**Background**

Shops, schools and event hosts want a small walking figure that stands on a counter, greets people, talks and dances. We make show and teaching robots and sell them through dealers, who demonstrate, repair and return them to use. We need a tabletop humanoid service robot with two legs, two arms and a turning head. We have an assembly hall, a machine shop, printers and test benches. Our suppliers cover sheet metal, casting, moulding, turned parts, rubber, textiles, electronics and packaging.

**Goals**

- Dance on a level table, including standing on one foot while the other is lifted or kicked sideways.
- Raise a hanging arm overhead within 1 s, and look at least 50° to each side.
- See, hear and speak, and show a touch picture at least 50 mm wide.
- Run for 0.8 h of dancing on a charge, at 25 W on average.
- Stop every joint with one press.

**Constraints**

- 3,000 robots a year.
- Standing at rest: at most 550 mm high, 300 mm wide and 150 mm deep. Mass at most 3 kg.
- Nominal supply 11.1 V, as on the dealers' test benches.
- Charges within 4 h from our 19 V, 1.5 A adapter, which has a 5.5 by 2.1 mm plug. Data comes by a micro-USB cable.
- People will lift it by the head and turn its limbs by hand while it is off. Neither may harm its wiring.
- A dealer changes the battery with a screwdriver, without opening the body.
- Dry indoor use. Smooth, glossy surfaces that wipe clean, in our white and red.
- Electrical safety to IEC 62368-1.
- The hands gesture only and carry no payload.

The designer's answer:

**What one foot asks of the legs**

The hardest moment is the dance on one foot. I plan for 2.35 kg, or 23 N, of which a leg is about 0.45 kg. The hip roll axes lie 35 mm from the middle. With the trunk upright, the rest of the body hangs about 43 mm beside the standing hip: 1.9 kg × 9.81 × 0.043 m = 0.8 N m. With the standing knee bent 33°, the knee lies 66 × sin 15° = 17 mm before the weight, so it bears about 0.35 N m.

A servo that stalls at 2.9 N m, rated at a third of that, gives 0.97 N m. One that stalls at 1.2 N m gives 0.4 N m: it fails at the hip and leaves the knee almost nothing to spare. So all ten leg joints get the strong kind.

An arm held level is easy. Even with its whole 0.21 kg placed 110 mm out, it needs 0.23 N m against a rated 0.4 N m. At 300°/s it rises 180° in 0.6 s. The neck turns about a vertical axis and needs only 0.5 N m at stall.

**Seventeen axes, and why not nineteen**

Each leg has hip roll, hip pitch, knee, ankle pitch and ankle roll. Without the roll axes the weight can't move sideways over one foot. A sixth axis, to turn the foot, would help it walk in curves. But all servos at rated torque, with the electronics, already draw 14.4 A, and two more leg servos make 16.6 A. The pack and its plug are good for 15 A. The dance doesn't need that axis, so I leave it out. Even a straight gait isn't in the model yet; it has to be worked out and tested.

Each arm has shoulder pitch, shoulder roll and elbow. With the neck, that makes 17.

**Feet that reach outward**

The soles are 120 by 83 mm and 24 mm apart. Centred under the legs with the same gap, they could be only 46 mm wide. I set them outboard instead. With the weight over the ankle roll axis, it lies 35 − 14.5 = 20.5 mm inside the pad's inner edge.

**A servo in every joint**

Motors in the torso with belts to knee and ankle would lighten the legs, but the belts would have to cross the hip's roll and pitch axes. I put a bought serial bus servo, 40 by 20 by 40.5 mm, directly in each joint. A dealer can then change one joint alone.

Fourteen joints are forks: the servo's horn drives one cheek, and an acetal idler of 10 mm on its rear pivot carries the other. Neck and shoulder pitch have no room for a second cheek. Their 30 mm journals run in split acetal collars in the torso's wall, which share the side loads with the servo.

**Driving a cheek without screws in its face**

A usual round horn is screwed through the cheek, and its heads would spoil the smooth round face. I use a hexagon, 17 mm across flats, that sits 6.5 mm deep in a socket inside the cheek. At 2.9 N m the flats press with 2,900 / (6 × 4.9² × 6.5 / 3) = 9 MPa, and PC-ABS yields at about 50. The socket's 2 mm wall has yet to be tested for fatigue. In the legs and at shoulder pitch, M2.5 screws from the edge draw the plastic onto the horn's tapped flats and take up the play.

At 51,000 horns a year, turned 6061 hexagon bar with a broached spline needs no milling of flats. The 42,000 idlers are moulded.

**Shells that carry, and one metal frame**

Metal brackets under plastic covers would be stiff, but they add parts and mass without saving a cover. At 3,000 a year moulds are justified, so the limb shells are the structure: halves with 2 mm walls, about 1° of draft, and posts that enter wells to locate them. Shoulder forks, hip and ankle brackets and shins are red PC-ABS. Thighs, arms, head and torso shells are ABS. Upper arms and forearms use the same halves on both sides.

Five servos meet in the torso, which must also open for repair. They sit on a frame of 1.5 mm aluminium 5052, laser-cut and bent. A pelvis plate closes the box round both hip roll servos. The leg's pitch moment enters two plates 33 mm apart: 2.9 N m / 0.033 m = 88 N in each. The torso's shells come off while legs, arms and head stay on the frame.

**Leads that survive a twisting hand**

At ten of the forks the lead leaves its link by a slot, lies in a loose turn round the idler's boss, and is shut in a clip on the cheek. The joint winds and unwinds this turn, and no plug feels the motion. The shells are meant to meet before the lead is taut. Neck and shoulder pitch would turn on without limit, so they have moulded stops 5° beyond each end of their travel.

A robot lifted by the head hangs on a 9 mm washer over the neck's floor: 23 N / 41 mm² = 0.6 MPa.

**Power, stop and senses**

Three 18650 cells in series give 11.1 V and 2.2 Ah, or 24.4 Wh. The pack lies in the hump of the back, since the screen fills the chest. A hatch with two screws covers it. The charger gives 1 A.

Eight fused branches feed the servos, behind a 15 A main fuse. A latching stop button in the back is meant to make every servo hold the angle it has at that moment, so that it presses no harder on a caught finger. The finger is freed by pushing the limb back: at the foot, even a stalled knee resists with only 2.9 N m / 0.117 m = 25 N. If the button only cut the servo supply, the robot would sag, as it has no brakes, and could fall off a counter onto someone. A timer on the motion board is to cut the supply only if the controller doesn't answer the press within 0.1 s, or later stops answering. It isn't in the model yet: there the button cuts the supply at once, so the motion board's circuit must change. The button lies 1.5 mm under the surface, so the shell takes a fall.

For the same reason the servos hold when the robot is switched off or its charger is plugged in. It asks aloud to be laid down, and the controller lets the servos go once the inertial sensor finds the trunk lying still.

The chest holds a 2.8 inch touch display, microphone and proximity sensor. The head holds camera, lamps, touch key and a speaker in each ear. Display, camera, speakers, pack and servos are bought.

**Building and repairing it**

Shoulder and neck servos go on the frame first, then the legs, pelvis plate and boards, the arms, and the head. Where a lead leaves a link, it is threaded through the empty half before the servo goes in. Collars, chest and back close the torso last. Eight screws free the back.

**Check against the brief**

- Height, width, depth: met, at 480, 270 over the elbows, and 124 mm from hump to toe, of 550, 300 and 150.
- Mass: met, at an estimated 2.35 of 3 kg.
- Dance on one foot: to be tested. The hip roll bears 0.8 N m of its rated 0.97, and sideways kicks take it near 0.9. This is the tightest margin of any joint.
- Arm overhead in 1 s: met by the servo's rating, 0.6 s. Looking 50° aside: met, 60°.
- See, hear, speak: met, by camera, microphone and two speakers. Touch picture: met, about 57 mm wide for the 50 asked.
- 0.8 h at 25 W: needs 20 of the pack's 24.4 Wh, so a pack below 82% of its capacity falls short and must be changed; to be tested on an aged pack.
- 11.1 V: met.
- Charge in 4 h: 2.2 h at full current plus the taper; to be tested. Adapter and data sockets: the back has their opening; the plugs' fit is to be tested.
- One press stops all joints: to be tested once the timer is in, also in mid-kick and with a caught finger. The knee can hold the pose, at 0.35 N m of its rated 0.97, and so can a level arm, at 0.23 of 0.4. For the hip roll this isn't shown: about 0.9 of 0.97 rests on estimated masses and an assumed rating. Its load and its heat in a long hold must be measured, and a stronger servo fitted if they are too high.
- Lifting by the head: to be tested; the 2.2 mm floor under the washer bends at about 1.9 × 23 N / (2.2 mm)² = 9 MPa, and ABS yields at about 40, but the neck servo's output and screws carry it too. Limbs turned by hand: to be tested at every joint.
- Battery by screwdriver: met, two screws.
- Dry indoor use: met; the joints are greased but not sealed.
- Wipe-clean white and red: met on face, skull, crown, chest and foot covers, from polished moulds; the gloss of back and limbs is to be tested.
- IEC 62368-1: to be tested. At 11.1 V × 15 A = 167 W the pack is a PS3 source (over 100 W), so the torso's shells and battery hatch need a V-1 grade; the model names only ABS.
- No payload: met; the hands are fixed claws.
- 3,000 a year: met by the processes chosen.

There are no brakes, so the robot still sags, and could fall off a counter onto someone, if the pack runs empty or is unplugged, if a servo fuse blows, if a leg is forced until its servo gives up, or if the stop is pressed while the controller hangs (as drawn, at any press). This hazard stays open: the leg joints need brakes that hold without current, or the buyer must say whether a stand that catches the robot will do. After 0.8 h of dancing a new pack has 24.4 − 20 = 4.4 Wh left, which at 25 W holds the robot for about 10 minutes. The hold after switching off is to be tested before release.

I accept these trade-offs. It can't dance on the charging cord, because the servos only hold there until it is laid down, and then stay off. Short loops of lead show behind hips and ankles. The controller must keep the hands off the legs. Servo ratings and the places of their tapped holes and sockets are assumptions until a supplier is fixed. A confirmed fit is still missing: the screw holes in shells and frame, and the ways of the leads, have to be set from the supplier's drawing before the moulds are cut. The model has the holes and sockets at their assumed places.

design.py (build123d, millimetres) builds the pieces and their assembly, and ends with product, the parts list, where each made piece names the folder of its shop programs. Part 1 of 4:

FILE: design.py
"""Tabletop humanoid service robot: 17 bus servos in moulded shells. x forward, y to its left, z up."""

import functools
import math
from collections import defaultdict

from build123d import *


# Axes, all in the plane x = 0
HEIGHT, HEAD_Z, NECK_Z = 480, 423, 372
SHOULDER_Z, SHOULDER_Y, UPPER_ARM, FOREARM = 337, 87.5, 74, 60
HIP_Z, HIP_Y, HIP_SPAN, THIGH, SHIN, ANKLE_SPAN = 250, 35, 56, 54, 66, 51
ANKLE_Z = HIP_Z - HIP_SPAN - THIGH - SHIN - ANKLE_SPAN
ARM_OUT, ELBOW_IN = 24, 35  # the standing pose, degrees

# Mouldings
WALL, RIB, DRAFT, BOSS_DRAFT, PLAY = 2, 1.2, 1, 0.6, 0.15
SMALL_BOSS = dict(pilot=1.8, clear=2.4, post=4.5, well=4.7)  # for 2.2 thread-forming screws
LARGE_BOSS = dict(pilot=2.4, clear=3.2, post=6, well=6.2)  # for 2.9 thread-forming screws
SPIGOT, WELL_FLOOR = 1, 1.8  # a post enters its well by SPIGOT and so locates the halves

# Bus servo, 40 x 20 x 40.5 over boss and pivot: axis along z, output up, tail toward -y.
# Its plan and spline have the standard sizes; the places of its tapped holes and two sockets are assumed
CASE_W, CASE_TAIL, CASE_H, CASE_BOSS = 10, 30, 16.5, 15
CASE = [(-CASE_W, -CASE_TAIL, 1.5), (CASE_W, -CASE_TAIL, 1.5), (CASE_W, CASE_W, 5), (-CASE_W, CASE_W, 5)]
HOLE_X, HOLE_NEAR, HOLE_FAR, HOLE_DEPTH = 7, 12, 26, 5.5
FACE_HOLES = [(x, -y) for y in (HOLE_NEAR, HOLE_FAR) for x in (-HOLE_X, HOLE_X)]
SOCKET_X, SOCKET_Y, SOCKET_Z, SIDE_HOLES = 6, -18, -6, [(-18, 4), (-4.5, 0)]
SOCKET, PIVOT_D, PIVOT_END, CENTRE_TAP = (4.9, 10.9), 6, 22, 6.5  # the sockets take Molex SPOX 5264 plugs; spline and rear pivot are tapped M3
SPLINE_D, SPLINE_ROOT, SPLINE_TEETH, SPLINE_TOP = 5.9, 5.4, 25, 21.5  # standard 25T servo spline
CRADLE_H, BOSS_ALONG, BOSS_ACROSS = 3, 34.5, 9.5

# A joint, measured from the servo's middle along its axis
LINK_SIDE, HORN_FOOT, CHEEK_IN, HORN_TOP, FORK_SIDE = 18.5, 18.8, 19.5, 26, 28
HORN_AF, HORN_PRESS, HORN_CHAMFER, SPLINE_PLAY = 17, 0.08, 0.3, 0.02
HUB_WEB, HUB_HOLE, HUB_COUNTERBORE = (PIVOT_END, 23.2), 3.2, 6  # the centre screw's seat in horn and idler
CROSS_Z, CROSS_D, CROSS_CORE, CROSS_TAP, CROSS_CLEAR, CROSS_HEAD = 23, 2.5, 2.05, 5, 2.7, 5.3  # the screws that go into a horn's flats
CROSS_SEAT, ROLL_SEAT = 10.4, 12.4  # their heads' distance from the axis
IDLER_D, IDLER_PLAY, IDLER_BOSS = 10, 0.2, 13.4
# Leads: diameter over the braid; place and heading of the port in a link's side, about the axis, and of the clip in the cheek over it
LEAD_D, LEAD_SQUEEZE = dict(hip=4.7, knee=3.7, ankle=3.7, shoulder=2.6, elbow=2.6), 0.3
PORTS = dict(hip=(12.4, 6.8, -68), knee=(2, 13.1, 0), ankle=(11.8, 1, 90), shoulder=(0, 12.55, 0), elbow=(0, 12.55, 0))
CLIPS = dict(hip=(-14.5, 16, 100), knee=(-11, -18, 230), ankle=(14, 13, 80), shoulder=(-13.5, 0, 90), elbow=(0, 24, 90))
PORT_JAWS = dict(hip=[(-1, -1), (-1, 1)], knee=[(-1, 1), (-1, -1)], ankle=[(-1, -1)], shoulder=[(1, 1), (-1, 1)], elbow=[(1, 1), (-1, 1)])  # end and side of the port
PORT_SLOPE, PORT_SLIT = 35, 1.7
CLIP, CLIP_TIP, KEEPER_LEG = (3, 7), 21.6, 2.4  # length and width over a clip's jaws, the height of their tips, and how far the keeper reaches down them
ROLL_CHEEK_OUT, ROLL_CHEEK_R, ROLL_CHEEK_FOOT = 23.5, 13, 21
JOURNAL_D, COLLAR_D, COLLAR_FLANGE_D, COLLAR_FLANGE, COLLAR_L = 30, 33, 37, 1, 5.5

# Legs: outlines of (x forward, y up, corner radius) about each link's upper axis
HIP_BLOCK, ANKLE_BLOCK = (23, 35, 26.2), (14, 27, 19.8)  # where a cross bracket's bridge begins and ends, and where its screws lie
BRACKET_HALF, BRACKET_CHEEK, BRACKET_SCREW_X, BRACKET_SHELF_X, BRACKET_NOTCH_IN, FORK_JOINT = 24, 20.5, 9, 12.5, 7, 9
THIGH_OUTLINE = [(-15.5, -69.5, 9), (39.5, -69.5, 4), (13.9, 18.5, 18), (-18.5, 18.5, 18), (-18.5, -41, 8), (-15.5, -49, 8)]
THIGH_TRIM = [(2, -76, 0), (50, -76, 0), (50, -45, 0), (18, -61, 6)]
THIGH_SERVO_LEAN, THIGH_PINHOLE = 16, (20, -28)
THIGH_SEAM = (7, 0.8, 0.4)  # the groove behind the thigh's front: how far before the hip axis it runs, width, depth
THIGH_SCREWS = [(21.5, -36), (-10, -37)]
SHIN_OUTLINE = [(-19, -43, 5), (23, -43, 9), (38, -26, 14), (39, -14, 3), (23, -14, 7), (22, 22, 20), (-27, 22, 20)]
SHIN_FLAT = [(-14.5, -39, 2), (10, -39, 6), (22.5, -25, 6), (23, -18, 0.8), (18, -18, 4), (17, 17, 15), (-21.5, 17, 15)]
SHIN_GAP = [(-40, -28, 0), (8, -24, 6), (20, -18.5, 6), (55, -18.5, 0), (55, 30, 0), (-40, 30, 0)]
SHIN_BOX_HALF, SHIN_BOX_END, SHIN_WEB_Z = 16, 12.5, 11
SHIN_SCREWS = [(x, BOSS_ALONG - SHIN) for x in (-BOSS_ACROSS, BOSS_ACROSS)]

# Left foot, in the robot's own x and y
SOLE_OUTLINE = [(-56, 12, 17), (64, 12, 20), (64, 95, 20), (-56, 95, 17)]
SOLE_BOTTOM, SOLE_TOP, PAD_T, SOLE_PLATE_T = 0.5, 9, 1.5, 1.5
TOE_BASE, TOE_FLAT, TOE_TOP = [(-22, 14, 36), (55, 14, 27), (55, 93.5, 27), (-22, 93.5, 36)], [(20, 44, 4), (30, 44, 4), (30, 66, 4), (20, 66, 4)], 48
HEEL_BASE, HEEL_FLAT, HEEL_TOP = [(-54, 16, 17), (22, 16, 8), (22, 92.5, 8), (-54, 92.5, 17)], [(-27, 36, 4), (14, 36, 2), (14, 74, 2), (-27, 74, 4)], 39.5
FOOT_OPENING = (-30, 28, 78)  # rear, front and outer edge; it is open toward the other foot
SOLE_Y = (SOLE_OUTLINE[0][1] + SOLE_OUTLINE[2][1]) / 2
# The cover's screws, and the height of their joints in toe and heel
FOOT_SCREWS, FOOT_JOINT = [(x, SOLE_Y + way * (SOLE_Y - HIP_Y)) for x, way in ((38, -1), (38, 1), (-36.5, 0), (-36.5, 1))], (24, 16)
PAD_HOLES, PAD_HOLE_D = sorted({(x, SOLE_Y + way * (y - SOLE_Y)) for x, y in FOOT_SCREWS for way in (1, -1)}), 6  # one pad suits either foot

# Arms: outlines of (x across, y up the arm, corner radius)
ARM_HALF, ARM_FLARE, ARM_CROTCH, WRIST_HALF, WRIST_GAP, WRIST_RING_T = 17.5, (23, 44), 46, 16, 1.3, 2
ARM_LEDGE = (24.5, 2.5)  # the step of the upper arm round the shoulder's cap: radius, height
ARM_JOINT, ARM_PILOT = 3, 19  # how far the wells reach into the other half, and the depth of the pilot holes
UPPER_ARM_SCREWS = [(x, -BOSS_ALONG) for x in (-BOSS_ACROSS, BOSS_ACROSS)]
FOREARM_SCREWS = [(-7, -44), (7, -44)]
HAND_OUTLINE = [(-WRIST_HALF, 0, 0), (-17.5, -34, 60), (-13, -66, 0), (5, -66, 0), (18, -40, 40), (WRIST_HALF, 0, 0)]
HAND_GRIP = [(-30, -75, 0), (20, -75, 0), (20, -62, 0), (1.5, -62, 1.5), (9.5, -46, 12), (9, -36, 7), (-11, -36, 7), (-10.5, -53, 1.5), (-30, -53, 0)]
HAND_SCREWS, HAND_TAPER, FINGER_HALF, FINGER_SLIT = [(-8.5, -25), (8.5, -25)], 22, 14, (1.2, 56)
TONGUE = (7, 11, 3)  # half width of its neck and head, and its thickness in each hand half
CAP_R, CAP_TOP, FORK_NECK, FORK_BASE_Y, FORK_FACE = 23, 29.5, 15.5, 61, 26.5
CAP_NOTCH = (2, 3)  # in the outer rim of the front cap: width, depth
FORK_SCREWS = [(FORK_BASE_Y + 4 - SHOULDER_Y, y) for y in (-11.6, 11.6)]
HUB_R, HUB_STEP_Y, HUB_LEAD, HUB_LUG = 11.5, 54.8, (51.2, 11.9), (48.6, 17, 2.8)  # where the lead leaves the hub, and the lug that grips it

# Torso: half outlines of (y, z, corner radius), seen from the front
TORSO_HALF, TORSO_WALL = 59.8, 2.2
TORSO_SEAM = [(48, 200, 38), (50, 266, 100), (TORSO_HALF, 312, 90), (TORSO_HALF, 367, 15), (22, NECK_Z, 40)]
CHEST_FLAT, CHEST_X, CHEST_LEAN = [(33, 282, 6), (33.5, 294, 20), (36, 314, 40), (36, 344, 6), (14, 346, 20)], 45, 3
BACK_FLAT, BACK_X = [(36, 266, 6), (36.5, 284, 20), (38, 314, 40), (38, 353, 6), (16, 355, 20)], 60
HIP_ARCH_Z, HIP_ARCH_X = 272, 30
BIB = [(15, 223, 40), (39, 237, 26), (44, 257, 0), (70, 257, 0), (70, 390, 0)]
BIB_FLARE = (270, (36, 50), 2)  # height of its centre, inner and outer radius, rise
CHEST_LAND, BACK_LAND, LAND_Z = 34.2, 54, (232, 244, 257.5)  # the land behind a bib's sides: its distance from the seam; where it runs out, begins and ends
NECK_HOLE = (25, 3)  # on the seam, not just behind it, so that the mould needs no slide
SCREEN_Z, SCREEN_X, SURROUND, WINDOW, OPENING, DISPLAY = 303.5, 50.5, (79, 58), (70, 49), (64, 46.5), (69, 50, 3.5)
WINDOW_T, WINDOW_R, TOUCH_GLASS, INLAY_T, PROXIMITY_Y = 1, 2, 1.5, 1.5, 5
NECKLINE, NECKLINE_X, NECKLINE_DEPTH = [(13, 342, 8), (29, 359, 14), (29, 375, 0)], 26, 0.7  # half the outline of its floor
NECKLINE_BLEND, NECKLINE_ENDS = 6, (367, 368.5, 369.5)  # the blend's width, and the heights of its last sections
DISC_Z, DISC_D, MIC_Z, OVAL_Z, OVAL, BADGE_Z, BADGE_D, SIDE_HOLE = 355, 11, 335, 260, (35, 14), 238, 19, (281, 4)
MIC_H, MIC_HOLE, MIC_DUCT, MIC_GASKET, MIC_GAP = 2.2, 1.6, (2.4, 5.2), (3, 9, 2), 1.3  # the capsule's height; bore and outside of duct and gasket
TORSO_SCREWS, TORSO_JOINT = [(-35, 357), (35, 357), (-8, 243), (8, 243)], 10
BATTERY, BAY_Z, BAY_FLOOR, BAY_WINDOW = (56, 71, 18.8), 312, 37.5, (-22, 22, 291, 341)
HATCH_T, HATCH_SCREWS, INSERT, BATTERY_PAD = 2.4, [(-34, BAY_Z + 5), (34, BAY_Z + 5)], (3, 4), (38, 30, 2)
VENTS, VENT, VENT_Z, SOCKET_HOLE, SWITCH_SLOT, SWITCH_DISH, SWITCH_Y = 7, (2, 9), (233, 356), (12, 19), (6, 4), (14, 9), 16
STOP_BODY, STOP_CAP, STOP_TRAVEL, STOP_SPARE = (8.5, 12, 8.5), (12, 6), 2.5, 0.3  # push switch: body, cap, stroke, room behind the pressed cap
STOP_SUNK, STOP_WELL, STOP_DISH = 1.5, (12.8, 4.4), 16  # how far the cap lies under the back's face, bore and depth of its well, and the mouth
CHARGE_LAMPS, LAMP_HOLE = (-29, -25.5), 2

# Frame and boards
SHEET, BEND_R, BOARD_T, STANDOFF_L = 1.5, 1.5, 1.6, 6
FRAME_Y, FRAME_TOP, FRAME_LOW, FRAME_HIGH, TONGUE_HALF = HIP_Y + CASE_W, 358, 262, 349, 13
SHELF_Z, SHELF_X, FLANGE_X, TONGUE_X = 254, -50, 14, 31
FRAME_WINDOWS = [(-37, -15, 307, 329), (15, 37, 307, 329), (-22, 22, 272, 289)]
TIE_HOLE, TOP_TIE, SIDE_TIE, LEG_TIE = 3, (19, -17.5), (7, 296), (30, 285)
PELVIS_TOP, PELVIS_LUG_Z, PELVIS_LUG_W, PELVIS_LUG_L, PELVIS_LUG_PLAY, PELVIS_LUG_SCREWS = 284, 287, 11, 31.3, 0.04, (-10, 1)
FRAME_SCREWS = [(y, z) for y in (-37.5, 37.5) for z in (296, 338)]
MOTION_BOARD, MOTION_Z, MOTION_HOLES = (60, 52), 319, [(x, y) for x in (-26.5, 26.5) for y in (-22.5, 22.5)]
SWITCH_BOARD, SWITCH_X, SWITCH_HOLES = (48, 34), -39.5, [(-8.5, -1), (8.5, -1)]
STOP_FACE = STOP_SUNK - BACK_X - SWITCH_X + STOP_CAP[1] + STOP_TRAVEL + STOP_SPARE  # where the stop switch's body begins on its board
STOP_Y = STOP_FACE + STOP_BODY[1] / 2
PROCESSOR_X, PROCESSOR_HOLES = 34, [(y, z) for y in (-24, 24) for z in (270, 337)]
PROCESSOR_OUTLINE = [(14, 253, 2), (30, 266, 2), (30, 342, 2), (5, 342, 2), (5, DISC_Z + 3, 2)]
HIP_COVER_HALF, HIP_COVER_TOP, HIP_COVER_RIBS = 12.2, 9, 7

# Head, about its centre
HEAD_R, CROWN_Z, CROWN_R, NECK_D, TOUCH_D, TOUCH_Z = 55, 44, 33, 38, 34, 55
EAR_D, EAR_HOLE, EAR_DISC, EAR_H, EAR_RIBS, EAR_SCREW_R = 58, 54, 39, 11.5, 36, 22
EYE_D, EYE_HOLE, EYE_RING, EYE_LENS, EYE_TURN, EYE_SCREW_R = 36, 32.6, 30, 22, 26, 6
EAR_SEAT, EYE_SEAT = (math.sqrt(HEAD_R**2 - (d / 2) ** 2) for d in (EAR_D, EYE_D))
CAMERA_UP, CAMERA_Z, CAMERA_D, MOUTH_AT, MOUTH = 33, 29, 11, (44.4, 0, -27.5), (16, 3.2)
CAMERA_SEAT_D, CAMERA_PANE = CAMERA_D - 3.8, (1.5, 3)
HEAD_SCREWS, HEAD_JOINT = [(-24, 0), (12, 21), (12, -21)], -20
HEAD_BOARD_Z, HEAD_BOARD_D, HEAD_BOARD_HOLES, HEAD_BOARD_CUTS = -30, 72, [(26, 0), (-13, 22.5), (-13, -22.5)], (16, 7.5)
EAR_CLAMP_Z, EYE_FLANGE_Z, EYE_BOARD_Z, EYE_BOARD_D, LENS_SEAT = -2.4, -3.6, -6, 31, 1.3
NECK_SLOT, NECK_SLOT_Y = (10, 3.6), -11.3  # the plugs of the head's harness pass it one by one, outside the horn's socket
NECK_POST, NECK_POST_AT = (3, 12), (3, -7.8)  # the harness is tied to it above the slot
NECK_SLEEVE, NECK_WASHER = (5, 5), (9, 0.8)  # outside and length of an M3 spacer; washer to ISO 7093
HOOK_Y, HOOK_W, HOOK_BARB, KEY_W, KEY_H = 12.8, 6, 0.7, 3, 1.2  # the crown's catches, and the keys that clock ears and eyes
CROWN_PEGS, CAMERA_SCREWS = [(24, 0), (-12, 21), (-12, -21)], [(34, -9), (34, 9)]

# End stops, which keep a hand from winding up the leads of neck and shoulders
NECK_RANGE, SHOULDER_RANGE, OVERRUN = (-60, 60), (-60, 180), 5  # degrees; the stops lie OVERRUN beyond each end
NECK_FINGER, NECK_FINGER_Z = (4, 24, 45), (364.2, 365.9)  # how far its flanks lie left of the axis, and the heading of its bevel; underside and top
NECK_LUG, NECK_HUB_GAP = (3, 2.7), 0.5  # width and height of a lug; the finger's clearance from the hub
SHOULDER_FINGER, SHOULDER_FINGER_Y = (11, 19.5), (52.6, 55.2)  # half width at the axis, and reach; inner and outer face
SHOULDER_FINGER_TAPER = SHOULDER_RANGE[1] + OVERRUN - 180 + BOSS_DRAFT  # so its flank lands flat on the upper rib
END_RIB, END_RIB_BEHIND, END_RIB_BELOW = (53.3, 2.5, 3), 14, 18.7  # place of the crest, thickness there and at the skin; upper and lower rib from the axis

# Loudspeaker
SPEAKER_D = 28  # outside diameter
SPEAKER_H = 5  # depth over all
SPEAKER_RIM = 2  # width of the gasket on the rim
SPEAKER_RIM_H = 0.6  # gasket thickness
SPEAKER_TRAY = 2.6  # basket depth, rim to floor
SPEAKER_FLOOR = 22  # diameter of the basket's floor
SPEAKER_CUP = 13.5  # magnet cup diameter
SPEAKER_VENT = 2.2  # vents in the floor


# ---------------------------------------------------------------- outlines and features


def tan(degrees):
    return math.tan(math.radians(degrees))


def rect(x0, x1, y0, y1, r=0):
    return [(x0, y0, r), (x1, y0, r), (x1, y1, r), (x0, y1, r)]


def centred(size, x=0, y=0, r=0):
    return rect(x - size[0] / 2, x + size[0] / 2, y - size[1] / 2, y + size[1] / 2, r)


def both_sides(half):
    return half + [(-x, y, r) for x, y, r in reversed(half)]


def hexagon(across, r=0):
    """Flats face +x and -x."""
    return [(across / math.sqrt(3) * math.cos(math.radians(a)), across / math.sqrt(3) * math.sin(math.radians(a)), r) for a in range(30, 360, 60)]


def corners(points, inset=0):
    """Start, apex, end and weight of the arc at each corner of an anticlockwise outline, moved inward by inset."""
    found = []
    for k, (x, y, r) in enumerate(points):
        here = Vector(x, y)
        a, b = (here - Vector(*points[k - 1][:2])).normalized(), (Vector(*points[(k + 1) % len(points)][:2]) - here).normalized()
        turn = math.atan2(a.cross(b).Z, a.dot(b))
        apex = here + Vector(-a.Y - b.Y, a.X + b.X) * (inset / (1 + a.dot(b)))
        reach = max(r - math.copysign(1, turn) * inset, 0.3) * abs(math.tan(turn / 2)) if r else 0
        found.append((apex - a * reach, apex, apex + b * reach, math.cos(turn / 2)))
    return found


def outline(points, z=0, inset=0):
    edges, arcs, up = [], corners(points, inset), Vector(0, 0, z)
    for (start, apex, end, weight), (onward, *_) in zip(arcs, arcs[1:] + arcs[:1]):
        if (end - start).length > 1e-6:
            edges.append(Edge.make_three_point_arc(start + up, ((start + end) / 2 + apex * weight) / (1 + weight) + up, end + up))
        if (onward - end).length > 1e-6:
            edges.append(Edge.make_line(end + up, onward + up))
    return Wire(edges)


def prism(points, z0, z1, inset=0, on=Plane.XY):
    return on.location * Solid.extrude(Face(outline(points, z0, inset)), Vector(0, 0, z1 - z0))


def slab(points, z0, z1, edge=0, inset=0, draft=DRAFT):
    """An extrusion that narrows by its draft from z0 to z1, where its edge is rounded."""
    solid = Solid.make_loft([outline(points, z0, inset), outline(points, z1, inset + abs(z1 - z0) * tan(draft))], ruled=True)
    return solid.fillet(edge, solid.edges().group_by(Axis.Z)[-1 if z1 > z0 else 0]) if edge > 0 else solid


def dome(base, flat, z0, z1, full=0.8, inset=0, lean=0, about=0):
    """A conic loft that rises with draft from the outline base and runs out level into the outline flat. Its top may lean about a line y = about."""
    top = lambda p: Vector(p.X, p.Y, z1 - inset + (p.Y - about) * tan(lean))
    rings = corners(base, inset), corners(base, inset + (z1 - z0) * tan(1.5 * DRAFT)), corners(flat)
    rib = lambda k, i: [rings[0][k][i] + Vector(0, 0, z0), top(rings[1][k][i]), top(rings[2][k][i])]
    skin, low, high = [], [], []
    for k in range(len(base)):
        for ribs, weights in (([rib(k - 1, 2), rib(k, 0)], [1, 1]), ([rib(k, i) for i in range(3)], [1, rings[0][k][3], 1])):
            skin.append(Face.make_bezier_surface(ribs, [[w, w * full, w] for w in weights]))
            low.append(Edge.make_bezier(*(r[0] for r in ribs), weights=weights))
            high.append(Edge.make_bezier(*(r[2] for r in ribs), weights=weights))
    return Solid(Shell([*skin, Face(Wire(low)), Face(Wire(high))])).fix()


def rod(d, z0, z1, at=(0, 0), draft=0, on=Plane.XY):
    """A round of diameter d at z0 that widens by its draft toward z1."""
    plane, long = Plane((*at, z0), x_dir=(1, 0, 0), z_dir=(0, 0, math.copysign(1, z1 - z0))), abs(z1 - z0)
    return on.location * (Solid.make_cone(d / 2, d / 2 + long * tan(draft), long, plane) if draft else Solid.make_cylinder(d / 2, long, plane))


def turned(profile, on=Plane.XY):
    """A body of revolution about z through (radius, z) or (radius, z, corner radius)."""
    return on.location * Solid.revolve(Plane.XZ.location * Face(outline([(*p, 0)[:3] for p in profile])), 360, Axis.Z)


def common(a, b):
    return Compound((a & b).solids())


def well_bore(at, joint, outside, boss=SMALL_BOSS):
    """The hole down which a screw goes, from the outside of a shell to the floor of its well."""
    return rod(boss["well"], joint + math.copysign(SPIGOT + WELL_FLOOR, outside - joint), outside, at, BOSS_DRAFT)


def wells(places, joint, outside, within, boss=SMALL_BOSS):
    """Screw wells from a shell's wall to the height joint: their bodies, and their holes."""
    way = math.copysign(1, outside - joint)
    bodies = [rod(boss["well"] + 2 * RIB, joint, outside, at, BOSS_DRAFT) for at in places]
    seat = [(0, joint - way), (boss["post"] / 2 + 0.3, joint - way), (boss["post"] / 2 + 0.3, joint), (boss["post"] / 2 + 0.05, joint + way * SPIGOT),
            (boss["clear"] / 2, joint + way * SPIGOT), (boss["clear"] / 2, joint + way * 4), (0, joint + way * 4)]
    return [common(b, within) if within else b for b in bodies], [hole for at in places
            for hole in (well_bore(at, joint, outside + way, boss), Pos(*at) * turned(seat))]


def posts(places, tip, root, within, boss=SMALL_BOSS, depth=None):
    """Posts for thread-forming screws: their bodies, and their pilot holes."""
    way = math.copysign(1, root - tip)
    bodies = [rod(boss["post"], tip, root, at, BOSS_DRAFT) for at in places]
    return [common(b, within) if within else b for b in bodies], [rod(boss["pilot"], tip - way, tip + way * (depth or abs(root - tip) - WALL), at, -BOSS_DRAFT)
            for at in places]


def fastening(screwed, places, side, within, joint=0, depth=None):
    """Of two half shells, one has the wells and the other the posts; they meet joint inside the latter."""
    bodies, holes = wells(places, -joint, side, within) if screwed else posts(places, joint - SPIGOT, side, within, depth=depth)
    d, tip = (SMALL_BOSS["well"] + 2 * RIB, -joint) if screwed else (SMALL_BOSS["post"], joint - SPIGOT)
    return bodies + [rod(d, tip, 0, at, BOSS_DRAFT) for at in places if tip < 0], holes


def cradle(place, within, *gaps):
    """The low wall that locates a servo's face"""
    wall = prism(CASE, CASE_H - CRADLE_H, CASE_H + 1, -PLAY - RIB) - prism(CASE, 0, FORK_SIDE, -PLAY) - prism(rect(-20, 20, -40, -22), 0, FORK_SIDE)
    return common(place * wall - list(gaps) if gaps else place * wall, within)


def axis_hole(at=(0, 0)):
    return rod(CASE_BOSS + 2 * PLAY, CASE_H - 1, FORK_SIDE, at)


def horn_socket(floor=HORN_TOP):
    """The hexagon inside a cheek that takes the horn over its whole height, and by its draft grows tight toward the floor"""
    ring = slab(hexagon(HORN_AF + 2 * WALL, 1.5), floor + 0.5, CHEEK_IN) - slab(hexagon(HORN_AF - 2, 1), CHEEK_IN, floor + 1)
    return ring - [slab(hexagon(HORN_AF - HORN_PRESS), HORN_TOP, CHEEK_IN, draft=-BOSS_DRAFT), slab(hexagon(HORN_AF + 0.6), CHEEK_IN, CHEEK_IN + 0.5, draft=45)]


def idler_bearing(floor=HORN_TOP):
    """The boss inside the other cheek, which runs greased on the idler"""
    bore, boss = (IDLER_D + IDLER_PLAY) / 2, IDLER_BOSS / 2
    return turned([(bore + 0.4, CHEEK_IN), (boss, CHEEK_IN), (boss + 0.2, floor + 0.5), (bore - 1.1, floor + 0.5), (bore - 1, HORN_TOP),
                   (bore - (HORN_TOP - HORN_FOOT) * tan(DRAFT), HORN_TOP), (bore - 0.02, CHEEK_IN + 0.4)])


def cross_hole(seat, reach=30):
    """For a screw into a horn's flat, along z from the joint's axis: its clearance hole, and beyond seat the room for head and driver"""
    return turned([(0, HORN_AF / 2 - 0.5), (CROSS_CLEAR / 2, HORN_AF / 2 - 0.5), (CROSS_CLEAR / 2, seat), (CROSS_HEAD / 2, seat),
                   (CROSS_HEAD / 2 + (reach - seat) * tan(BOSS_DRAFT), reach), (0, reach)])


def from_behind(way=-1):
    """The line of the screw that locks a leg's cheek on its horn; way is the sign of x at the robot's back."""
    return Plane((0, 0, CROSS_Z), x_dir=(0, 1, 0), z_dir=(way, 0, 0)).location


def cheek_rib(x0, x1, y0, y1, tip, within):
    return common(slab(rect(x0 - RIB / 2, x1 + RIB / 2, y0 - RIB / 2, y1 + RIB / 2), tip, FORK_SIDE, draft=-BOSS_DRAFT), within)


def squeezed(joint):
    return LEAD_D[joint] - LEAD_SQUEEZE


def port_place(joint):
    x, y, toward = PORTS[joint]
    return Pos(x, y) * Rot(0, 0, toward)


def port_length(joint):
    return LEAD_D[joint] / math.sin(math.radians(PORT_SLOPE)) + WALL / tan(PORT_SLOPE)


def port_grip(joint):
    """How far from the port's middle the lead passes under the wall's edge."""
    return (port_length(joint) + WALL * tan(PORT_SLOPE)) / 2 * math.cos(math.radians(PORT_SLOPE)) ** 2


def lead_port(joint):
    """The slot under a cheek through which the lead slants out of a link.
    Before the servo goes in, the plug passes the axis hole, the bare wires behind it slip in by a slit, and the braid is drawn into the slot"""
    x, y, _ = PORTS[joint]
    slot, slit = (slab(plan, CASE_H - LEAD_D[joint] - 1.2, LINK_SIDE + 1, draft=-BOSS_DRAFT, inset=0.04)
                  for plan in (centred((port_length(joint), squeezed(joint)), r=0.4 * squeezed(joint)), rect(0, math.hypot(x, y), -PORT_SLIT / 2, PORT_SLIT / 2)))
    return port_place(joint) * slot + Rot(0, 0, math.degrees(math.atan2(y, x))) * slit


def port_jaws(joint, within):
    """Inside the port they pinch the braid against the cradle, the servo or each other"""
    d = squeezed(joint)
    return [common(port_place(joint) * slab(centred((d + 1, RIB), x * port_grip(joint), y * (d + RIB) / 2), CASE_H + 0.5, CASE_H - d - 1, draft=BOSS_DRAFT), within)
            for x, y in PORT_JAWS[joint]]


def port_room(joint):
    """The gap that the servo's cradle leaves for the lead."""
    return port_place(joint) * slab(centred((18, LEAD_D[joint] + 5)), CASE_H - CRADLE_H - 1, FORK_SIDE)


def clip_place(joint):
    x, y, toward = CLIPS[joint]
    return Pos(x, y) * Rot(0, 0, toward)


def lead_clip(joint, floor=HORN_TOP):
    """Two jaws on a cheek's floor, and a tooth between them where the lead is thin. The keeper shuts them, so that the braid is squeezed both ways"""
    (long, wide), d = CLIP, squeezed(joint)
    jaws = [slab(centred((long, (wide - d) / 2), 0, way * (wide + d) / 4), CLIP_TIP, floor + 0.5, draft=-BOSS_DRAFT) for way in (1, -1)]
    tooth = [slab(centred((RIB, d + 1)), CLIP_TIP + d, floor + 0.5, draft=-BOSS_DRAFT)] if CLIP_TIP + d < floor - 0.1 else []
    return [clip_place(joint) * solid for solid in jaws + tooth]


def make_lead_keeper():
    """One size for all ten clips: it lies on the jaws' tips at z = 0, and its legs are cemented to their sides"""
    long, half = CLIP[0], CLIP[1] / 2
    with BuildPart() as keeper:
        add(slab(centred((long, 2 * (half + RIB)), r=0.4), -RIB, KEEPER_LEG))
        with BuildSketch(Plane.YZ):
            add(Face(outline(both_sides([(half + 0.02, 0, 0), (half + 0.05, KEEPER_LEG - 0.4, 0), (half + 0.45, KEEPER_LEG, 0)]))))
        extrude(amount=long, both=True, mode=Mode.SUBTRACT)
    return keeper.part


def countersink(place):
    """For an ISO 10642 M2 screw whose head is flush at the place's origin."""
    return place * turned([(0, -2.6), (1.1, -2.6), (1.1, -1.15), (2.25, 0), (2.25, 0.5), (0, 0.5)])


def mirrored(half, plane=Plane.XY):
    with BuildPart() as other:
        add(half.mirror(plane))
    return other.part


# ---------------------------------------------------------------- legs: x forward, y up, z across; halves part at z = 0


@functools.cache
def bracket_form(block, inset=0):
    side = [(BRACKET_CHEEK - 1, -BRACKET_CHEEK, 17), (BRACKET_HALF, block[1], 5.5)]
    return slab(both_sides(side), 0, FORK_SIDE - inset, 4.5 - inset, inset)


def bracket_gap(block):
    """The room between a cross bracket's pitch cheeks."""
    return slab(rect(-40, 40, -40, block[0], 5), 0, CHEEK_IN, 1.5)


def bracket_screws(block):
    return [(x, block[2]) for x in (-BRACKET_SCREW_X, BRACKET_SCREW_X)]


def roll_axis(span, block):
    """Its z points to the robot's front."""
    return Plane((0, span, 0), x_dir=(0, 0, 1), z_dir=(1 if block == HIP_BLOCK else -1, 0, 0))


def bracket_joint(block):
    return "hip" if block == HIP_BLOCK else "ankle"


def roll_seats(span, block):
    """The half hexagon that closes round the roll servo's horn, the half bearing of its idler, and the notch behind that grips the lead"""
    axis = roll_axis(span, block)
    return [prism(hexagon(HORN_AF - HORN_PRESS), 0, 30, on=axis), rod(IDLER_D + IDLER_PLAY, -CASE_H, -30, draft=-DRAFT, on=axis),
            rod(squeezed(bracket_joint(block)), -30, -17, on=roll_axis(block[1] - BRACKET_NOTCH_IN, block))]


def roll_screw_seat(span, block):
    """A screw draws each half of the front roll cheek onto a flat of the horn, so that the torque can't pry the halves apart"""
    x = roll_axis(span, block).z_dir.X * CROSS_Z
    return [rod(CROSS_CLEAR, HORN_AF / 2 - 1, ROLL_SEAT, (x, span), BOSS_DRAFT), slab(centred((9, CROSS_HEAD + 0.5), x, span), ROLL_SEAT, 20, draft=-10)]


@functools.cache
def bracket_half(span, block, inner):
    """Half a cross bracket: a pitch cheek about the origin, the bridge, and half of each roll cheek at y = span."""
    bosses, holes = fastening(inner, bracket_screws(block), FORK_SIDE, bracket_form(block, 1), FORK_JOINT)
    roll_cheek = [(block[1] - 4, 0, 0), (span + ROLL_CHEEK_R, 0, 0), (span + ROLL_CHEEK_R - 0.3, ROLL_CHEEK_R - 3.5, 11), (block[1] - 4, ROLL_CHEEK_FOOT, 0)]
    # The shelf closes the bridge, but for the lead's way behind and, at the ankle, the sweep of the shin
    shelves = [(-BRACKET_SHELF_X if inner else -30, 30)] if block == HIP_BLOCK else [(-30, -BRACKET_SHELF_X)] + [(BRACKET_SHELF_X, 30)] * (not inner)
    front, joint = roll_axis(span, block).z_dir.X, bracket_joint(block)
    hub = rod(2 * ROLL_CHEEK_R - 1, 0, 30, on=roll_axis(span, block))
    with BuildPart() as half:
        add(bracket_form(block))
        add(common(slab(rect(*sorted((front * CROSS_Z, front * HORN_TOP)), 0, 80), 0, FORK_SIDE, draft=BOSS_DRAFT), hub))
        for x0, x1 in ((CHEEK_IN, ROLL_CHEEK_OUT), (-ROLL_CHEEK_OUT, -CHEEK_IN)):
            add(common(slab(rect(x0, x1, 0, 80), 0, FORK_SIDE, draft=BOSS_DRAFT), prism(roll_cheek, -30, 30, on=Plane.YZ)))
        add([bracket_form(block, WALL), bracket_gap(block)], mode=Mode.SUBTRACT)
        add([common(slab(rect(*shelf, block[0] - 0.25, block[0] + 1.5), FORK_SIDE, 0, draft=BOSS_DRAFT), bracket_form(block, 0.5)) for shelf in shelves])
        if block == HIP_BLOCK and not inner:  # room for the other half's wells
            add([slab(centred((7.4, 8), *at), -1, FORK_JOINT + 0.2) for at in bracket_screws(block)], mode=Mode.SUBTRACT)
        add([*bosses, *([idler_bearing(), *lead_clip(joint)] if inner else [horn_socket()])])
        add([*holes, *roll_seats(span, block), *roll_screw_seat(span, block)], mode=Mode.SUBTRACT)
        if not inner:
            add(from_behind(-front) * cross_hole(CROSS_SEAT), mode=Mode.SUBTRACT)
    return half.part


def make_right_hip_outer():
    return bracket_half(HIP_SPAN, HIP_BLOCK, False)


def make_left_hip_outer():
    return mirrored(make_right_hip_outer())


def make_left_hip_inner():
    return bracket_half(HIP_SPAN, HIP_BLOCK, True)


def make_right_hip_inner():
    return mirrored(make_left_hip_inner())


def make_right_ankle_outer():
    return bracket_half(ANKLE_SPAN, ANKLE_BLOCK, False)


def make_left_ankle_outer():
    return mirrored(make_right_ankle_outer())


def make_left_ankle_inner():
    return bracket_half(ANKLE_SPAN, ANKLE_BLOCK, True)


def make_right_ankle_inner():
    return mirrored(make_left_ankle_inner())


HIP_SERVO, KNEE_SERVO, ANKLE_SERVO = Rot(0, 0, THIGH_SERVO_LEAN), Pos(0, -THIGH) * Rot(0, 0, 90), Pos(0, -SHIN) * Rot(0, 0, 180)
# Knee and ankle servos have two screws in each face, 20 and 14 apart, which take their torque as a couple. All but one pair lie under the cheeks
THIGH_CASE_SCREWS = {outer: [HIP_SERVO * Pos(*hole), KNEE_SERVO * Pos(HOLE_X, -HOLE_FAR), KNEE_SERVO * Pos(-HOLE_X, -HOLE_NEAR)]
                     for outer, hole in ((True, (-HOLE_X, -HOLE_NEAR)), (False, (HOLE_X, -HOLE_FAR)))}
SHIN_CASE_SCREWS = [ANKLE_SERVO * Pos(x, -HOLE_NEAR) for x in (-HOLE_X, HOLE_X)]


@functools.cache
def thigh_form(inset=0):
    return slab(THIGH_OUTLINE, 0, LINK_SIDE - inset, 3 - inset, inset)


def thigh_marks():
    """The groove and the small hole in the outer side."""
    ahead, wide, deep = THIGH_SEAM
    return [HIP_SERVO * slab(centred((wide, 160), ahead), LINK_SIDE - deep, LINK_SIDE + 1, draft=-20),
            rod(SMALL_BOSS["clear"], CASE_H - 1, FORK_SIDE, THIGH_PINHOLE)]


@functools.cache
def thigh_half(outer):
    bosses, holes = fastening(outer, THIGH_SCREWS, LINK_SIDE, thigh_form(1))
    gaps = [] if outer else [port_room("hip"), Pos(0, -THIGH) * port_room("knee")]
    with BuildPart() as half:
        add(thigh_form())
        add(thigh_form(WALL), mode=Mode.SUBTRACT)
        add([*bosses, cradle(HIP_SERVO, thigh_form(1), *gaps), cradle(KNEE_SERVO, thigh_form(1), *gaps)])
        if not outer:
            add([*port_jaws("hip", thigh_form(1)), *(Pos(0, -THIGH) * jaw for jaw in port_jaws("knee", Pos(0, THIGH) * thigh_form(1)))])
        add(slab(THIGH_TRIM, LINK_SIDE + 1, -2), mode=Mode.SUBTRACT)  # the knee servo shows under the thigh
        add([*holes, axis_hole(), axis_hole((0, -THIGH)), *(countersink(at * Pos(0, 0, LINK_SIDE)) for at in THIGH_CASE_SCREWS[outer])], mode=Mode.SUBTRACT)
        add(thigh_marks() if outer else [lead_port("hip"), Pos(0, -THIGH) * lead_port("knee")], mode=Mode.SUBTRACT)
    return half.part


def make_right_thigh_outer():
    return thigh_half(True)


def make_left_thigh_outer():
    return mirrored(thigh_half(True))


def make_left_thigh_inner():
    return thigh_half(False)


def make_right_thigh_inner():
    return mirrored(thigh_half(False))


@functools.cache
def shin_form(inset=0):
    """The knee fork with its scoop, and under it the narrow box of the ankle servo."""
    box = slab(rect(-SHIN_BOX_HALF, SHIN_BOX_HALF, -SHIN - SHIN_BOX_END, -28, 7), 0, LINK_SIDE - inset, 2.5 - inset, inset)
    return dome(SHIN_OUTLINE, SHIN_FLAT, 0, FORK_SIDE, 1.6, inset) + box


def shin_gap():
    return slab(SHIN_GAP, 0, CHEEK_IN)


def shin_ribs(outer):
    """They tie the cheek to the screw bosses and the servo's box; on the inner side they leave the lead its room"""
    (_, y), within = SHIN_SCREWS[0], shin_form(1)
    ribs = [cheek_rib(x, x, y - 14, y, CASE_H + 0.3, within) for x, _ in SHIN_SCREWS]
    ribs += [cheek_rib(x, x, y - 1, -8 if outer else -24, CHEEK_IN + 0.3, within) for x, _ in SHIN_SCREWS]
    return ribs + [cheek_rib(-30 if outer else -BOSS_ACROSS, 40, y, y, SHIN_WEB_Z, within)]


@functools.cache
def shin_half(outer):
    bosses, holes = fastening(outer, SHIN_SCREWS, FORK_SIDE, shin_form(1), FORK_JOINT)
    gaps = [] if outer else [Pos(0, -SHIN) * port_room("ankle")]
    with BuildPart() as half:
        add(shin_form())
        add([shin_form(WALL), shin_gap()], mode=Mode.SUBTRACT)
        add([*bosses, cradle(ANKLE_SERVO, shin_form(1), *gaps), *shin_ribs(outer), *([horn_socket()] if outer else [idler_bearing(), *lead_clip("knee")])])
        if not outer:
            add([Pos(0, -SHIN) * jaw for jaw in port_jaws("ankle", Pos(0, SHIN) * shin_form(1))])
        add([*holes, axis_hole((0, -SHIN)), *(countersink(at * Pos(0, 0, LINK_SIDE)) for at in SHIN_CASE_SCREWS)], mode=Mode.SUBTRACT)
        add(from_behind() * cross_hole(CROSS_SEAT) if outer else Pos(0, -SHIN) * lead_port("ankle"), mode=Mode.SUBTRACT)
    return half.part


def make_right_shin_outer():
    return shin_half(True)


def make_left_shin_outer():
    return mirrored(shin_half(True))


def make_left_shin_inner():
    return shin_half(False)


def make_right_shin_inner():
    return mirrored(shin_half(False))


# ---------------------------------------------------------------- feet

SOLE_CASE_SCREWS = [Pos(way * LINK_SIDE, HIP_Y + y, ANKLE_Z - HOLE_X) * Rot(0, way * 90, 0) for way in (1, -1) for y in (HOLE_NEAR, HOLE_FAR)]
FOOT_FIXINGS = [(at, FOOT_JOINT[at[0] < 0]) for at in FOOT_SCREWS]


def sole_form(inset=0):
    return slab(SOLE_OUTLINE, SOLE_BOTTOM, SOLE_TOP - inset, 1.5 - inset, inset, 2 * DRAFT)


def sole_lead_way():
    """A window under the servo's socket, and the slot in the rear wall that pinches the lead, which the servo keeps down in it"""
    y = HIP_Y - SOCKET_Y
    return [slab(rect(-15, 0, y - 3.5, y + 3.5, 1), SOLE_TOP + 1, 0),
            slab(centred((4, squeezed("ankle")), -CASE_H - WALL / 2, y), SOLE_TOP, ANKLE_Z, draft=-BOSS_DRAFT)]


@functools.cache
def make_left_sole():
    with BuildPart() as sole:
        add(sole_form())
        add(sole_form(WALL), mode=Mode.SUBTRACT)
        ribs = [centred((RIB + 0.35, 100), x, 54) for x in (-27, -9, 9, 27, 51)] + [centred((140, RIB + 0.35), 0, y) for y in (28, 62, 81)]
        add([common(slab(rib, SOLE_TOP - 1.5, PAD_T + SOLE_PLATE_T), sole_form(1)) for rib in ribs])
        for x in (-CASE_H - WALL, CASE_H):  # the walls and the bed that hold the ankle roll servo
            add(slab(rect(x, x + WALL + 0.1, HIP_Y + 8, HIP_Y + CASE_TAIL + 1) if x > 0 else rect(x - 0.1, x + WALL, HIP_Y + 8, HIP_Y + CASE_TAIL + 1), SOLE_TOP,
                     ANKLE_Z - 2, draft=BOSS_DRAFT))
        add([slab(centred((2 * CASE_H + 2, RIB + 0.2), 0, HIP_Y + y), SOLE_TOP, ANKLE_Z - CASE_W) for y in (HOLE_NEAR, HOLE_FAR)])
        for at, joint in FOOT_FIXINGS:
            towers, holes = wells([at], joint, SOLE_TOP - 1.5, None)
            add(towers)
            add(holes, mode=Mode.SUBTRACT)
        add([*(countersink(at) for at in SOLE_CASE_SCREWS), *sole_lead_way()], mode=Mode.SUBTRACT)
    return sole.part


def make_right_sole():
    return mirrored(make_left_sole(), Plane.XZ)


@functools.cache
def foot_form(inset=0):
    return dome(TOE_BASE, TOE_FLAT, SOLE_TOP, TOE_TOP, 0.7, inset) + dome(HEEL_BASE, HEEL_FLAT, SOLE_TOP, HEEL_TOP, 0.6, inset)


@functools.cache
def make_left_foot_cover():
    rear, front, outer = FOOT_OPENING
    with BuildPart() as cover:
        add(foot_form())
        add(foot_form(WALL), mode=Mode.SUBTRACT)
        add(slab(rect(rear, front, -10, outer, 2), TOE_TOP + 1, SOLE_TOP - 1), mode=Mode.SUBTRACT)
        for at, joint in FOOT_FIXINGS:
            bosses, holes = posts([at], joint - SPIGOT, TOE_TOP, foot_form(1), depth=17)
            add(bosses)
            add(holes, mode=Mode.SUBTRACT)
    return cover.part


def make_right_foot_cover():
    return mirrored(make_left_foot_cover(), Plane.XZ)


def make_sole_plate():
    """The sole's flat floor, which carries the pad. The ridges by which it is welded to the ribs are left undrawn"""
    with BuildPart() as plate:
        add(slab(SOLE_OUTLINE, 0, SOLE_PLATE_T, inset=WALL + PLAY, draft=2 * DRAFT))
        with Locations(*PAD_HOLES):
            Hole(PAD_HOLE_D / 2)
    return plate.part


def make_sole_pad():
    """The foot cover's screws are reached through it"""
    with BuildPart() as pad:
        with BuildSketch():
            add(Face(outline(SOLE_OUTLINE, 0, WALL + 0.5)))
            with Locations(*PAD_HOLES):
                Circle(PAD_HOLE_D / 2, mode=Mode.SUBTRACT)
        extrude(amount=PAD_T)
    return pad.part


HIP_COVER_SCREW = Plane((0, -HIP_COVER_HALF, -SIDE_HOLES[1][0]), z_dir=(0, -1, 0))


def hip_cover_form(inset=0):
    section = both_sides([(HIP_COVER_HALF - 0.2, -HIP_COVER_HALF, 7), (HIP_COVER_HALF + 0.2, 20, 0)])
    return common(prism(section, -30, 30, inset, Plane.YZ), slab(centred((2 * LINK_SIDE, 60)), HIP_COVER_TOP, -20, inset=0.85 * inset, draft=BOSS_DRAFT))


def hip_cover_notch():
    half = CASE_BOSS / 2 + PLAY
    return prism(both_sides([(half, -half, half - 0.2), (half + 0.5, 12, 0)]), -20, 20, on=Plane.YZ)


def make_hip_cover():
    """The ribbed cup under each hip roll servo, about that axis; the ribs are on +y."""
    rib = [(8, 1 - HIP_COVER_HALF, 0), (HIP_COVER_HALF + 2.2, 1 - HIP_COVER_HALF, 5), (HIP_COVER_HALF + 2.8, HIP_COVER_TOP, 0), (8, HIP_COVER_TOP, 0)]
    with BuildPart() as cover:
        add(hip_cover_form())
        with GridLocations(5.4, 0, HIP_COVER_RIBS, 1):
            add(common(prism(rib, -5, 5, on=Plane.YZ), slab(centred((2.6, 60)), HIP_COVER_TOP, -20)))
        add([hip_cover_form(WALL), hip_cover_notch(), rod(2.3, -3, 1, on=HIP_COVER_SCREW)], mode=Mode.SUBTRACT)
    return cover.part


# ---------------------------------------------------------------- arms: x across, y up the arm, z forward; halves part at z = 0

HUB_AXIS = Plane((-SHOULDER_Y, 0, 0), x_dir=(0, 1, 0), z_dir=(1, 0, 0))  # its z counts from the robot's middle
PITCH_SERVO_Y = FRAME_Y - CASE_H
ARM_CASE_SCREWS = {1: Pos(HOLE_X, -HOLE_NEAR), -1: Pos(-HOLE_X, -HOLE_NEAR)}  # in the front and the rear half, under the cheeks

@functools.cache
def fork_form(inset=0):
    """A shoulder cheek with its round cap and the neck that joins it to the hub."""
    base, shoulder = FORK_BASE_Y - SHOULDER_Y, -CAP_R * tan(22.5)
    upper = [(CAP_R, CAP_R, CAP_R), (shoulder, CAP_R, CAP_R), (shoulder - CAP_R + FORK_NECK, FORK_NECK, 1), (base, FORK_NECK, 3.5)]
    cheek = slab(upper + [(x, -y, r) for x, y, r in reversed(upper)], 0, FORK_FACE - inset, 2.5 - inset, inset)
    return cheek + turned([(0, 20), (CAP_R - 3.4 - inset / 2, 20), (CAP_R - 3.4 - inset / 2, FORK_FACE - inset - 0.2), (CAP_R - 7 - inset / 2, CAP_TOP - inset, 3),
                           (0, CAP_TOP - inset)])


def fork_hollows():
    """The room for the arm, the hub's bore and horn seat, and a channel past the horn above and below, of which the lower grips the lead."""
    seat, (out, past), half = PITCH_SERVO_Y + HORN_TOP, HUB_LEAD, LEAD_D["shoulder"] / 2 + PLAY
    bore = turned([(0, 40), (7, 40), (7, seat + 1.8), (JOURNAL_D / 2 - WALL, seat + 2.2), (JOURNAL_D / 2 - WALL, FORK_BASE_Y - 0.5), (6.5, FORK_BASE_Y + 0.2),
                   (6.5, FORK_BASE_Y + 4), (0, FORK_BASE_Y + 4)], HUB_AXIS)
    bend = [(out - half, past - half, 4.6), (seat + 3, past - half, 0), (seat + 3, past + half, 0), (out + half, past + half, 1.7),
            (out + half, 20, 0), (out - half, 20, 0)]
    jaw = prism(rect(out - 2, out + 2, HUB_LUG[1] - RIB, 21), squeezed("shoulder") / 2, 2)
    channel = Pos(-SHOULDER_Y, 0) * (prism(bend, 0, half) - jaw)
    return [slab(rect(-ARM_HALF - 1.2, 40, -40, 40), 0, CHEEK_IN, draft=BOSS_DRAFT), bore,
            prism(hexagon(HORN_AF - HORN_PRESS), 40, seat, on=HUB_AXIS.rotated((90, 0, 0))), channel, channel.mirror(Plane.XZ)]


def cap_notch():
    wide, deep = CAP_NOTCH
    return prism(both_sides([(wide / 2 + 0.15, CHEEK_IN - 1, 0), (wide / 2, CHEEK_IN + deep, 0.9)]), CAP_R - 4, CAP_R + 1, on=Plane.YZ)


def shoulder_finger():
    """It points forward from the hub, between the lead's loop and the collar, and meets the end ribs of the back"""
    (half, reach), (inner, outer) = SHOULDER_FINGER, SHOULDER_FINGER_Y
    side = both_sides([(half, 0, 0), (half - reach * tan(SHOULDER_FINGER_TAPER), reach, 0.5)])
    return Pos(-SHOULDER_Y, 0) * common(slab(rect(inner, outer, -reach, reach), 0, reach + 1, draft=BOSS_DRAFT), prism(side, inner - 1, outer + 1, on=Plane.YZ))


@functools.cache
def fork_half(screwed):
    foot, (lug_y, lug_r, lug_z), floor = PITCH_SERVO_Y + HORN_FOOT + 0.2, HUB_LUG, CAP_TOP - WALL
    hub = turned([(0, foot - 0.2), (HUB_R, foot), (HUB_R, HUB_STEP_Y - 0.2), (JOURNAL_D / 2, HUB_STEP_Y), (JOURNAL_D / 2, FORK_BASE_Y + 0.1),
                  (CAP_R - 2, FORK_BASE_Y + 0.4), (CAP_R - 2, FORK_BASE_Y + 1.9), (13, FORK_BASE_Y + 2.6), (0, FORK_BASE_Y + 2.6)], HUB_AXIS)
    bosses, holes = fastening(screwed, FORK_SCREWS, FORK_FACE, fork_form(0.4), depth=ARM_PILOT)
    with BuildPart() as half:
        add([fork_form(), common(hub, prism(centred((200, 200)), 0, 30)), slab(rect(lug_y - SHOULDER_Y, HUB_STEP_Y - 0.4 - SHOULDER_Y, -lug_r, lug_r, 1), 0, lug_z)])
        if not screwed:
            add(shoulder_finger())
        add([fork_form(WALL), *fork_hollows()], mode=Mode.SUBTRACT)
        add([*bosses, *([idler_bearing(floor), *lead_clip("shoulder", floor)] if screwed else [horn_socket(floor)])])
        add([*holes, Pos(PITCH_SERVO_Y + CROSS_Z - SHOULDER_Y, 0) * cross_hole(CROSS_SEAT)], mode=Mode.SUBTRACT)
        if not screwed:
            add(cap_notch(), mode=Mode.SUBTRACT)
    return half.part


def make_shoulder_front():
    return fork_half(False)


def make_shoulder_rear():
    return mirrored(fork_half(True))


def rounded_top(solid, radius, keep=lambda edge: True):
    """Rounds the edges between a half shell's top and its side walls."""
    top = [e for f in solid.faces() if f.normal_at().Z > 0.5 for e in f.edges()]
    return solid.fillet(radius, [e for e in top if sum(e.is_same(other) for other in top) == 1 and keep(e)])


@functools.cache
def upper_arm_form(inset=0):
    """A barrel between the shoulder's cheeks that steps out round their caps and flares into the elbow's fork."""
    plan, (seat, ledge) = both_sides([(ARM_HALF, -UPPER_ARM - 16.5, 17), (ARM_HALF, ARM_HALF, ARM_HALF)]), ARM_LEDGE
    flare = [(-120, -9, 0), (40, -9, 0), (40, LINK_SIDE + ledge, 0), (-ARM_FLARE[0], LINK_SIDE + ledge, 8), (-ARM_FLARE[1], FORK_SIDE, 14), (-120, FORK_SIDE, 0)]
    barrel, arm = (rounded_top((slab(plan, 0, 40, inset=inset) & prism(side, -30, 30, inset, Plane.YZ)).solids()[0], 3.5 - inset)
                   for side in (rect(-120, 40, -9, LINK_SIDE), flare))
    return arm - (rod(2 * (seat + inset), CASE_H - 4, 40, draft=DRAFT) - barrel)


def upper_arm_gap():
    return slab(rect(-40, 40, -120, -ARM_CROTCH, 5), 0, CHEEK_IN, 3)


def arm_servo_holes(front, joint):
    return [countersink(ARM_CASE_SCREWS[1 if front else -1] * Pos(0, 0, LINK_SIDE))] + [lead_port(joint)] * (not front)


@functools.cache
def upper_arm_half(front):
    bosses, holes = fastening(front, UPPER_ARM_SCREWS, FORK_SIDE, upper_arm_form(1), ARM_JOINT, ARM_PILOT)
    with BuildPart() as half:
        add(upper_arm_form())
        add([upper_arm_form(WALL), upper_arm_gap()], mode=Mode.SUBTRACT)
        add([*bosses, cradle(Pos(), upper_arm_form(1)), *port_jaws("shoulder", upper_arm_form(1)) * (not front)])
        with Locations((0, -UPPER_ARM)):
            add(horn_socket() if front else [idler_bearing(), *lead_clip("elbow")])
        add([*holes, axis_hole(), *arm_servo_holes(front, "shoulder")], mode=Mode.SUBTRACT)
    return half.part


def make_upper_arm_front():
    return upper_arm_half(True)


def make_upper_arm_rear():
    return mirrored(upper_arm_half(False))


@functools.cache
def forearm_form(inset=0):
    plan = both_sides([(WRIST_HALF, -FOREARM, 0), (ARM_HALF, -22, 200), (ARM_HALF, ARM_HALF, ARM_HALF)])
    return rounded_top(slab(plan, 0, LINK_SIDE - inset, inset=inset), 6 - inset, lambda e: e.center().Y > 5 - FOREARM)


def wrist_notch():
    return prism(rect(-TONGUE[0] - 0.1, TONGUE[0] + 0.1, -FOREARM - 1, 4 - FOREARM), 0, TONGUE[2])


@functools.cache
def forearm_half(screwed):
    bosses, holes = fastening(screwed, FOREARM_SCREWS, LINK_SIDE, forearm_form(1))
    with BuildPart() as half:
        add(forearm_form())
        add([forearm_form(WALL), wrist_notch()], mode=Mode.SUBTRACT)
        add([*bosses, cradle(Pos(), forearm_form(1)), *port_jaws("elbow", forearm_form(1)) * screwed])
        add([*holes, axis_hole(), *arm_servo_holes(not screwed, "elbow")], mode=Mode.SUBTRACT)
    return half.part


def make_forearm_front():
    return forearm_half(False)


def make_forearm_rear():
    return mirrored(forearm_half(True))


@functools.cache
def hand_form(inset=0):
    """A mitten about the wrist, its back toward +x; the claw is cut from it."""
    taper = [(-80, -9, 0), (10, -9, 0), (10, LINK_SIDE, 0), (-HAND_TAPER - 8, LINK_SIDE, 90), (-80, FINGER_HALF - 3, 0)]
    blank = (slab(HAND_OUTLINE, 0, 30, inset=inset) & prism(taper, -30, 30, inset, Plane.YZ)).solids()[0]
    return rounded_top(blank, 6 - inset, lambda e: -62 < e.center().Y < -4)


def hand_room(inset=WALL):
    """The hollow of the palm, which runs on into the roots of thumb and fingers."""
    return common(hand_form(inset), slab([(-30, -41, 0), (30, -52, 0), (30, 10, 0), (-30, 10, 0)], 0, 30, inset=inset)) - slab(HAND_GRIP, LINK_SIDE + 1, -1,
            inset=-inset)


def finger_slits():
    wide, root = FINGER_SLIT
    return [prism([(-70, z - wide / 2 - 0.3, 0), (-root, z - wide / 2, 0), (-root, z + wide / 2, 0), (-70, z + wide / 2 + 0.3, 0)], 0, 20, on=Plane.YZ)
            for z in (0, FINGER_HALF / 2 - 0.5)]


@functools.cache
def hand_half(front):
    bosses, holes = fastening(front, HAND_SCREWS, LINK_SIDE, hand_form(1))
    neck, head, thick = TONGUE
    behind = WRIST_GAP + WALL + 0.1
    with BuildPart() as half:
        add(hand_form())
        add([slab(HAND_GRIP, LINK_SIDE + 1, -1), hand_room(), *finger_slits()], mode=Mode.SUBTRACT)
        add([*bosses, prism(both_sides([(neck, -1, 0), (neck, behind, 0), (head, behind, 0.5), (head, behind + 3, 1)]), 0, thick)])
        add(holes, mode=Mode.SUBTRACT)
    return half.part


def make_left_hand_front():
    return hand_half(True)


def make_right_hand_front():
    return mirrored(hand_half(True), Plane.YZ)


def make_left_hand_rear():
    return mirrored(hand_half(False))


def make_right_hand_rear():
    return mirrored(make_left_hand_rear(), Plane.YZ)


WRIST_RING = centred((2 * WRIST_HALF - 0.4, 2 * LINK_SIDE - 0.2), r=6), centred((2 * TONGUE[1] + 1, 2 * TONGUE[2] + 1), r=0.5)


def make_wrist_ring():
    """Squeezed by a third, it takes up the play of the hand's tongue."""
    with BuildPart() as ring:
        with BuildSketch():
            add(Face(outline(WRIST_RING[0])))
            add(Face(outline(WRIST_RING[1])), mode=Mode.SUBTRACT)
        extrude(amount=WRIST_RING_T)
    return ring.part


# ---------------------------------------------------------------- torso shells: x across, y up, z out from the seam

SEAM = both_sides(TORSO_SEAM)


@functools.cache
def chest_skin(inset=0):
    return dome(SEAM, both_sides(CHEST_FLAT), 0, CHEST_X, 1.2, inset, CHEST_LEAN, SCREEN_Z)


def neck_root():
    return common(turned([(0, -5), (NECK_D / 2 + 6, -5), (NECK_D / 2, -0.1), (0, 0.6)], Plane.XZ.reverse().offset(NECK_Z)),
                  prism(centred((80, 80), 0, NECK_Z), 0, 40))


@functools.cache
def chest_form(inset=0):
    """The chest with the raised surround of its screen."""
    return chest_skin(inset) + slab(centred(SURROUND, 0, SCREEN_Z, 5), 36, SCREEN_X - 1.2 * inset, 1.8 - inset, inset - 1, 5)


@functools.cache
def back_skin(inset=0):
    return dome(SEAM, both_sides(BACK_FLAT), 0, BACK_X, 1.4, inset)


def torso_notches():
    """What both shells lose at the seam: the hip arches, the three collar seats and a small hole in each flank and each side of the neck."""
    arch = [(190, -5, 0), (HIP_ARCH_Z + 0.2, -5, 0), (HIP_ARCH_Z - 1, HIP_ARCH_X, 12), (190, HIP_ARCH_X - 8, 0)]
    return [prism(arch, -70, 70, on=Plane.YZ), rod(COLLAR_D, -70, 70, (SHOULDER_Z, 0), on=Plane.YZ), rod(SIDE_HOLE[1], -70, 70, (SIDE_HOLE[0], 0), on=Plane.YZ),
            *(rod(d, -NECK_Z - 5, 8 - NECK_Z, (y, 0), on=Plane.XZ) for y, d in ((0, COLLAR_D), NECK_HOLE, (-NECK_HOLE[0], NECK_HOLE[1])))]


def bib_trim():
    return prism(rect(-69, 69, 190, 300), -3, 70) - slab(both_sides(BIB), -4, 71, inset=-0.6)


def bib_land(land):
    """The bib's outline crosses the curved wall at a flat angle; this cuts the edge back to a blunt land"""
    out, low, high = LAND_Z
    return prism([(out - 5, -5, 0), (high + (land + 5) * tan(3 * DRAFT), -5, 0), (high, land, 1), (low, land, 0), (out, land - 2, 0)], -70, 70, on=Plane.YZ)


def collar_ribs(within):
    """They lengthen the seats of the shoulders' collars"""
    near = HUB_STEP_Y + 0.9
    return [common(slab(rect(*sorted((way * near, way * 70)), z - 0.9, z + 0.9), 36, 0.2, draft=BOSS_DRAFT), within) for way in (1, -1)
            for z in (SHOULDER_Z - 9, SHOULDER_Z + 9)]
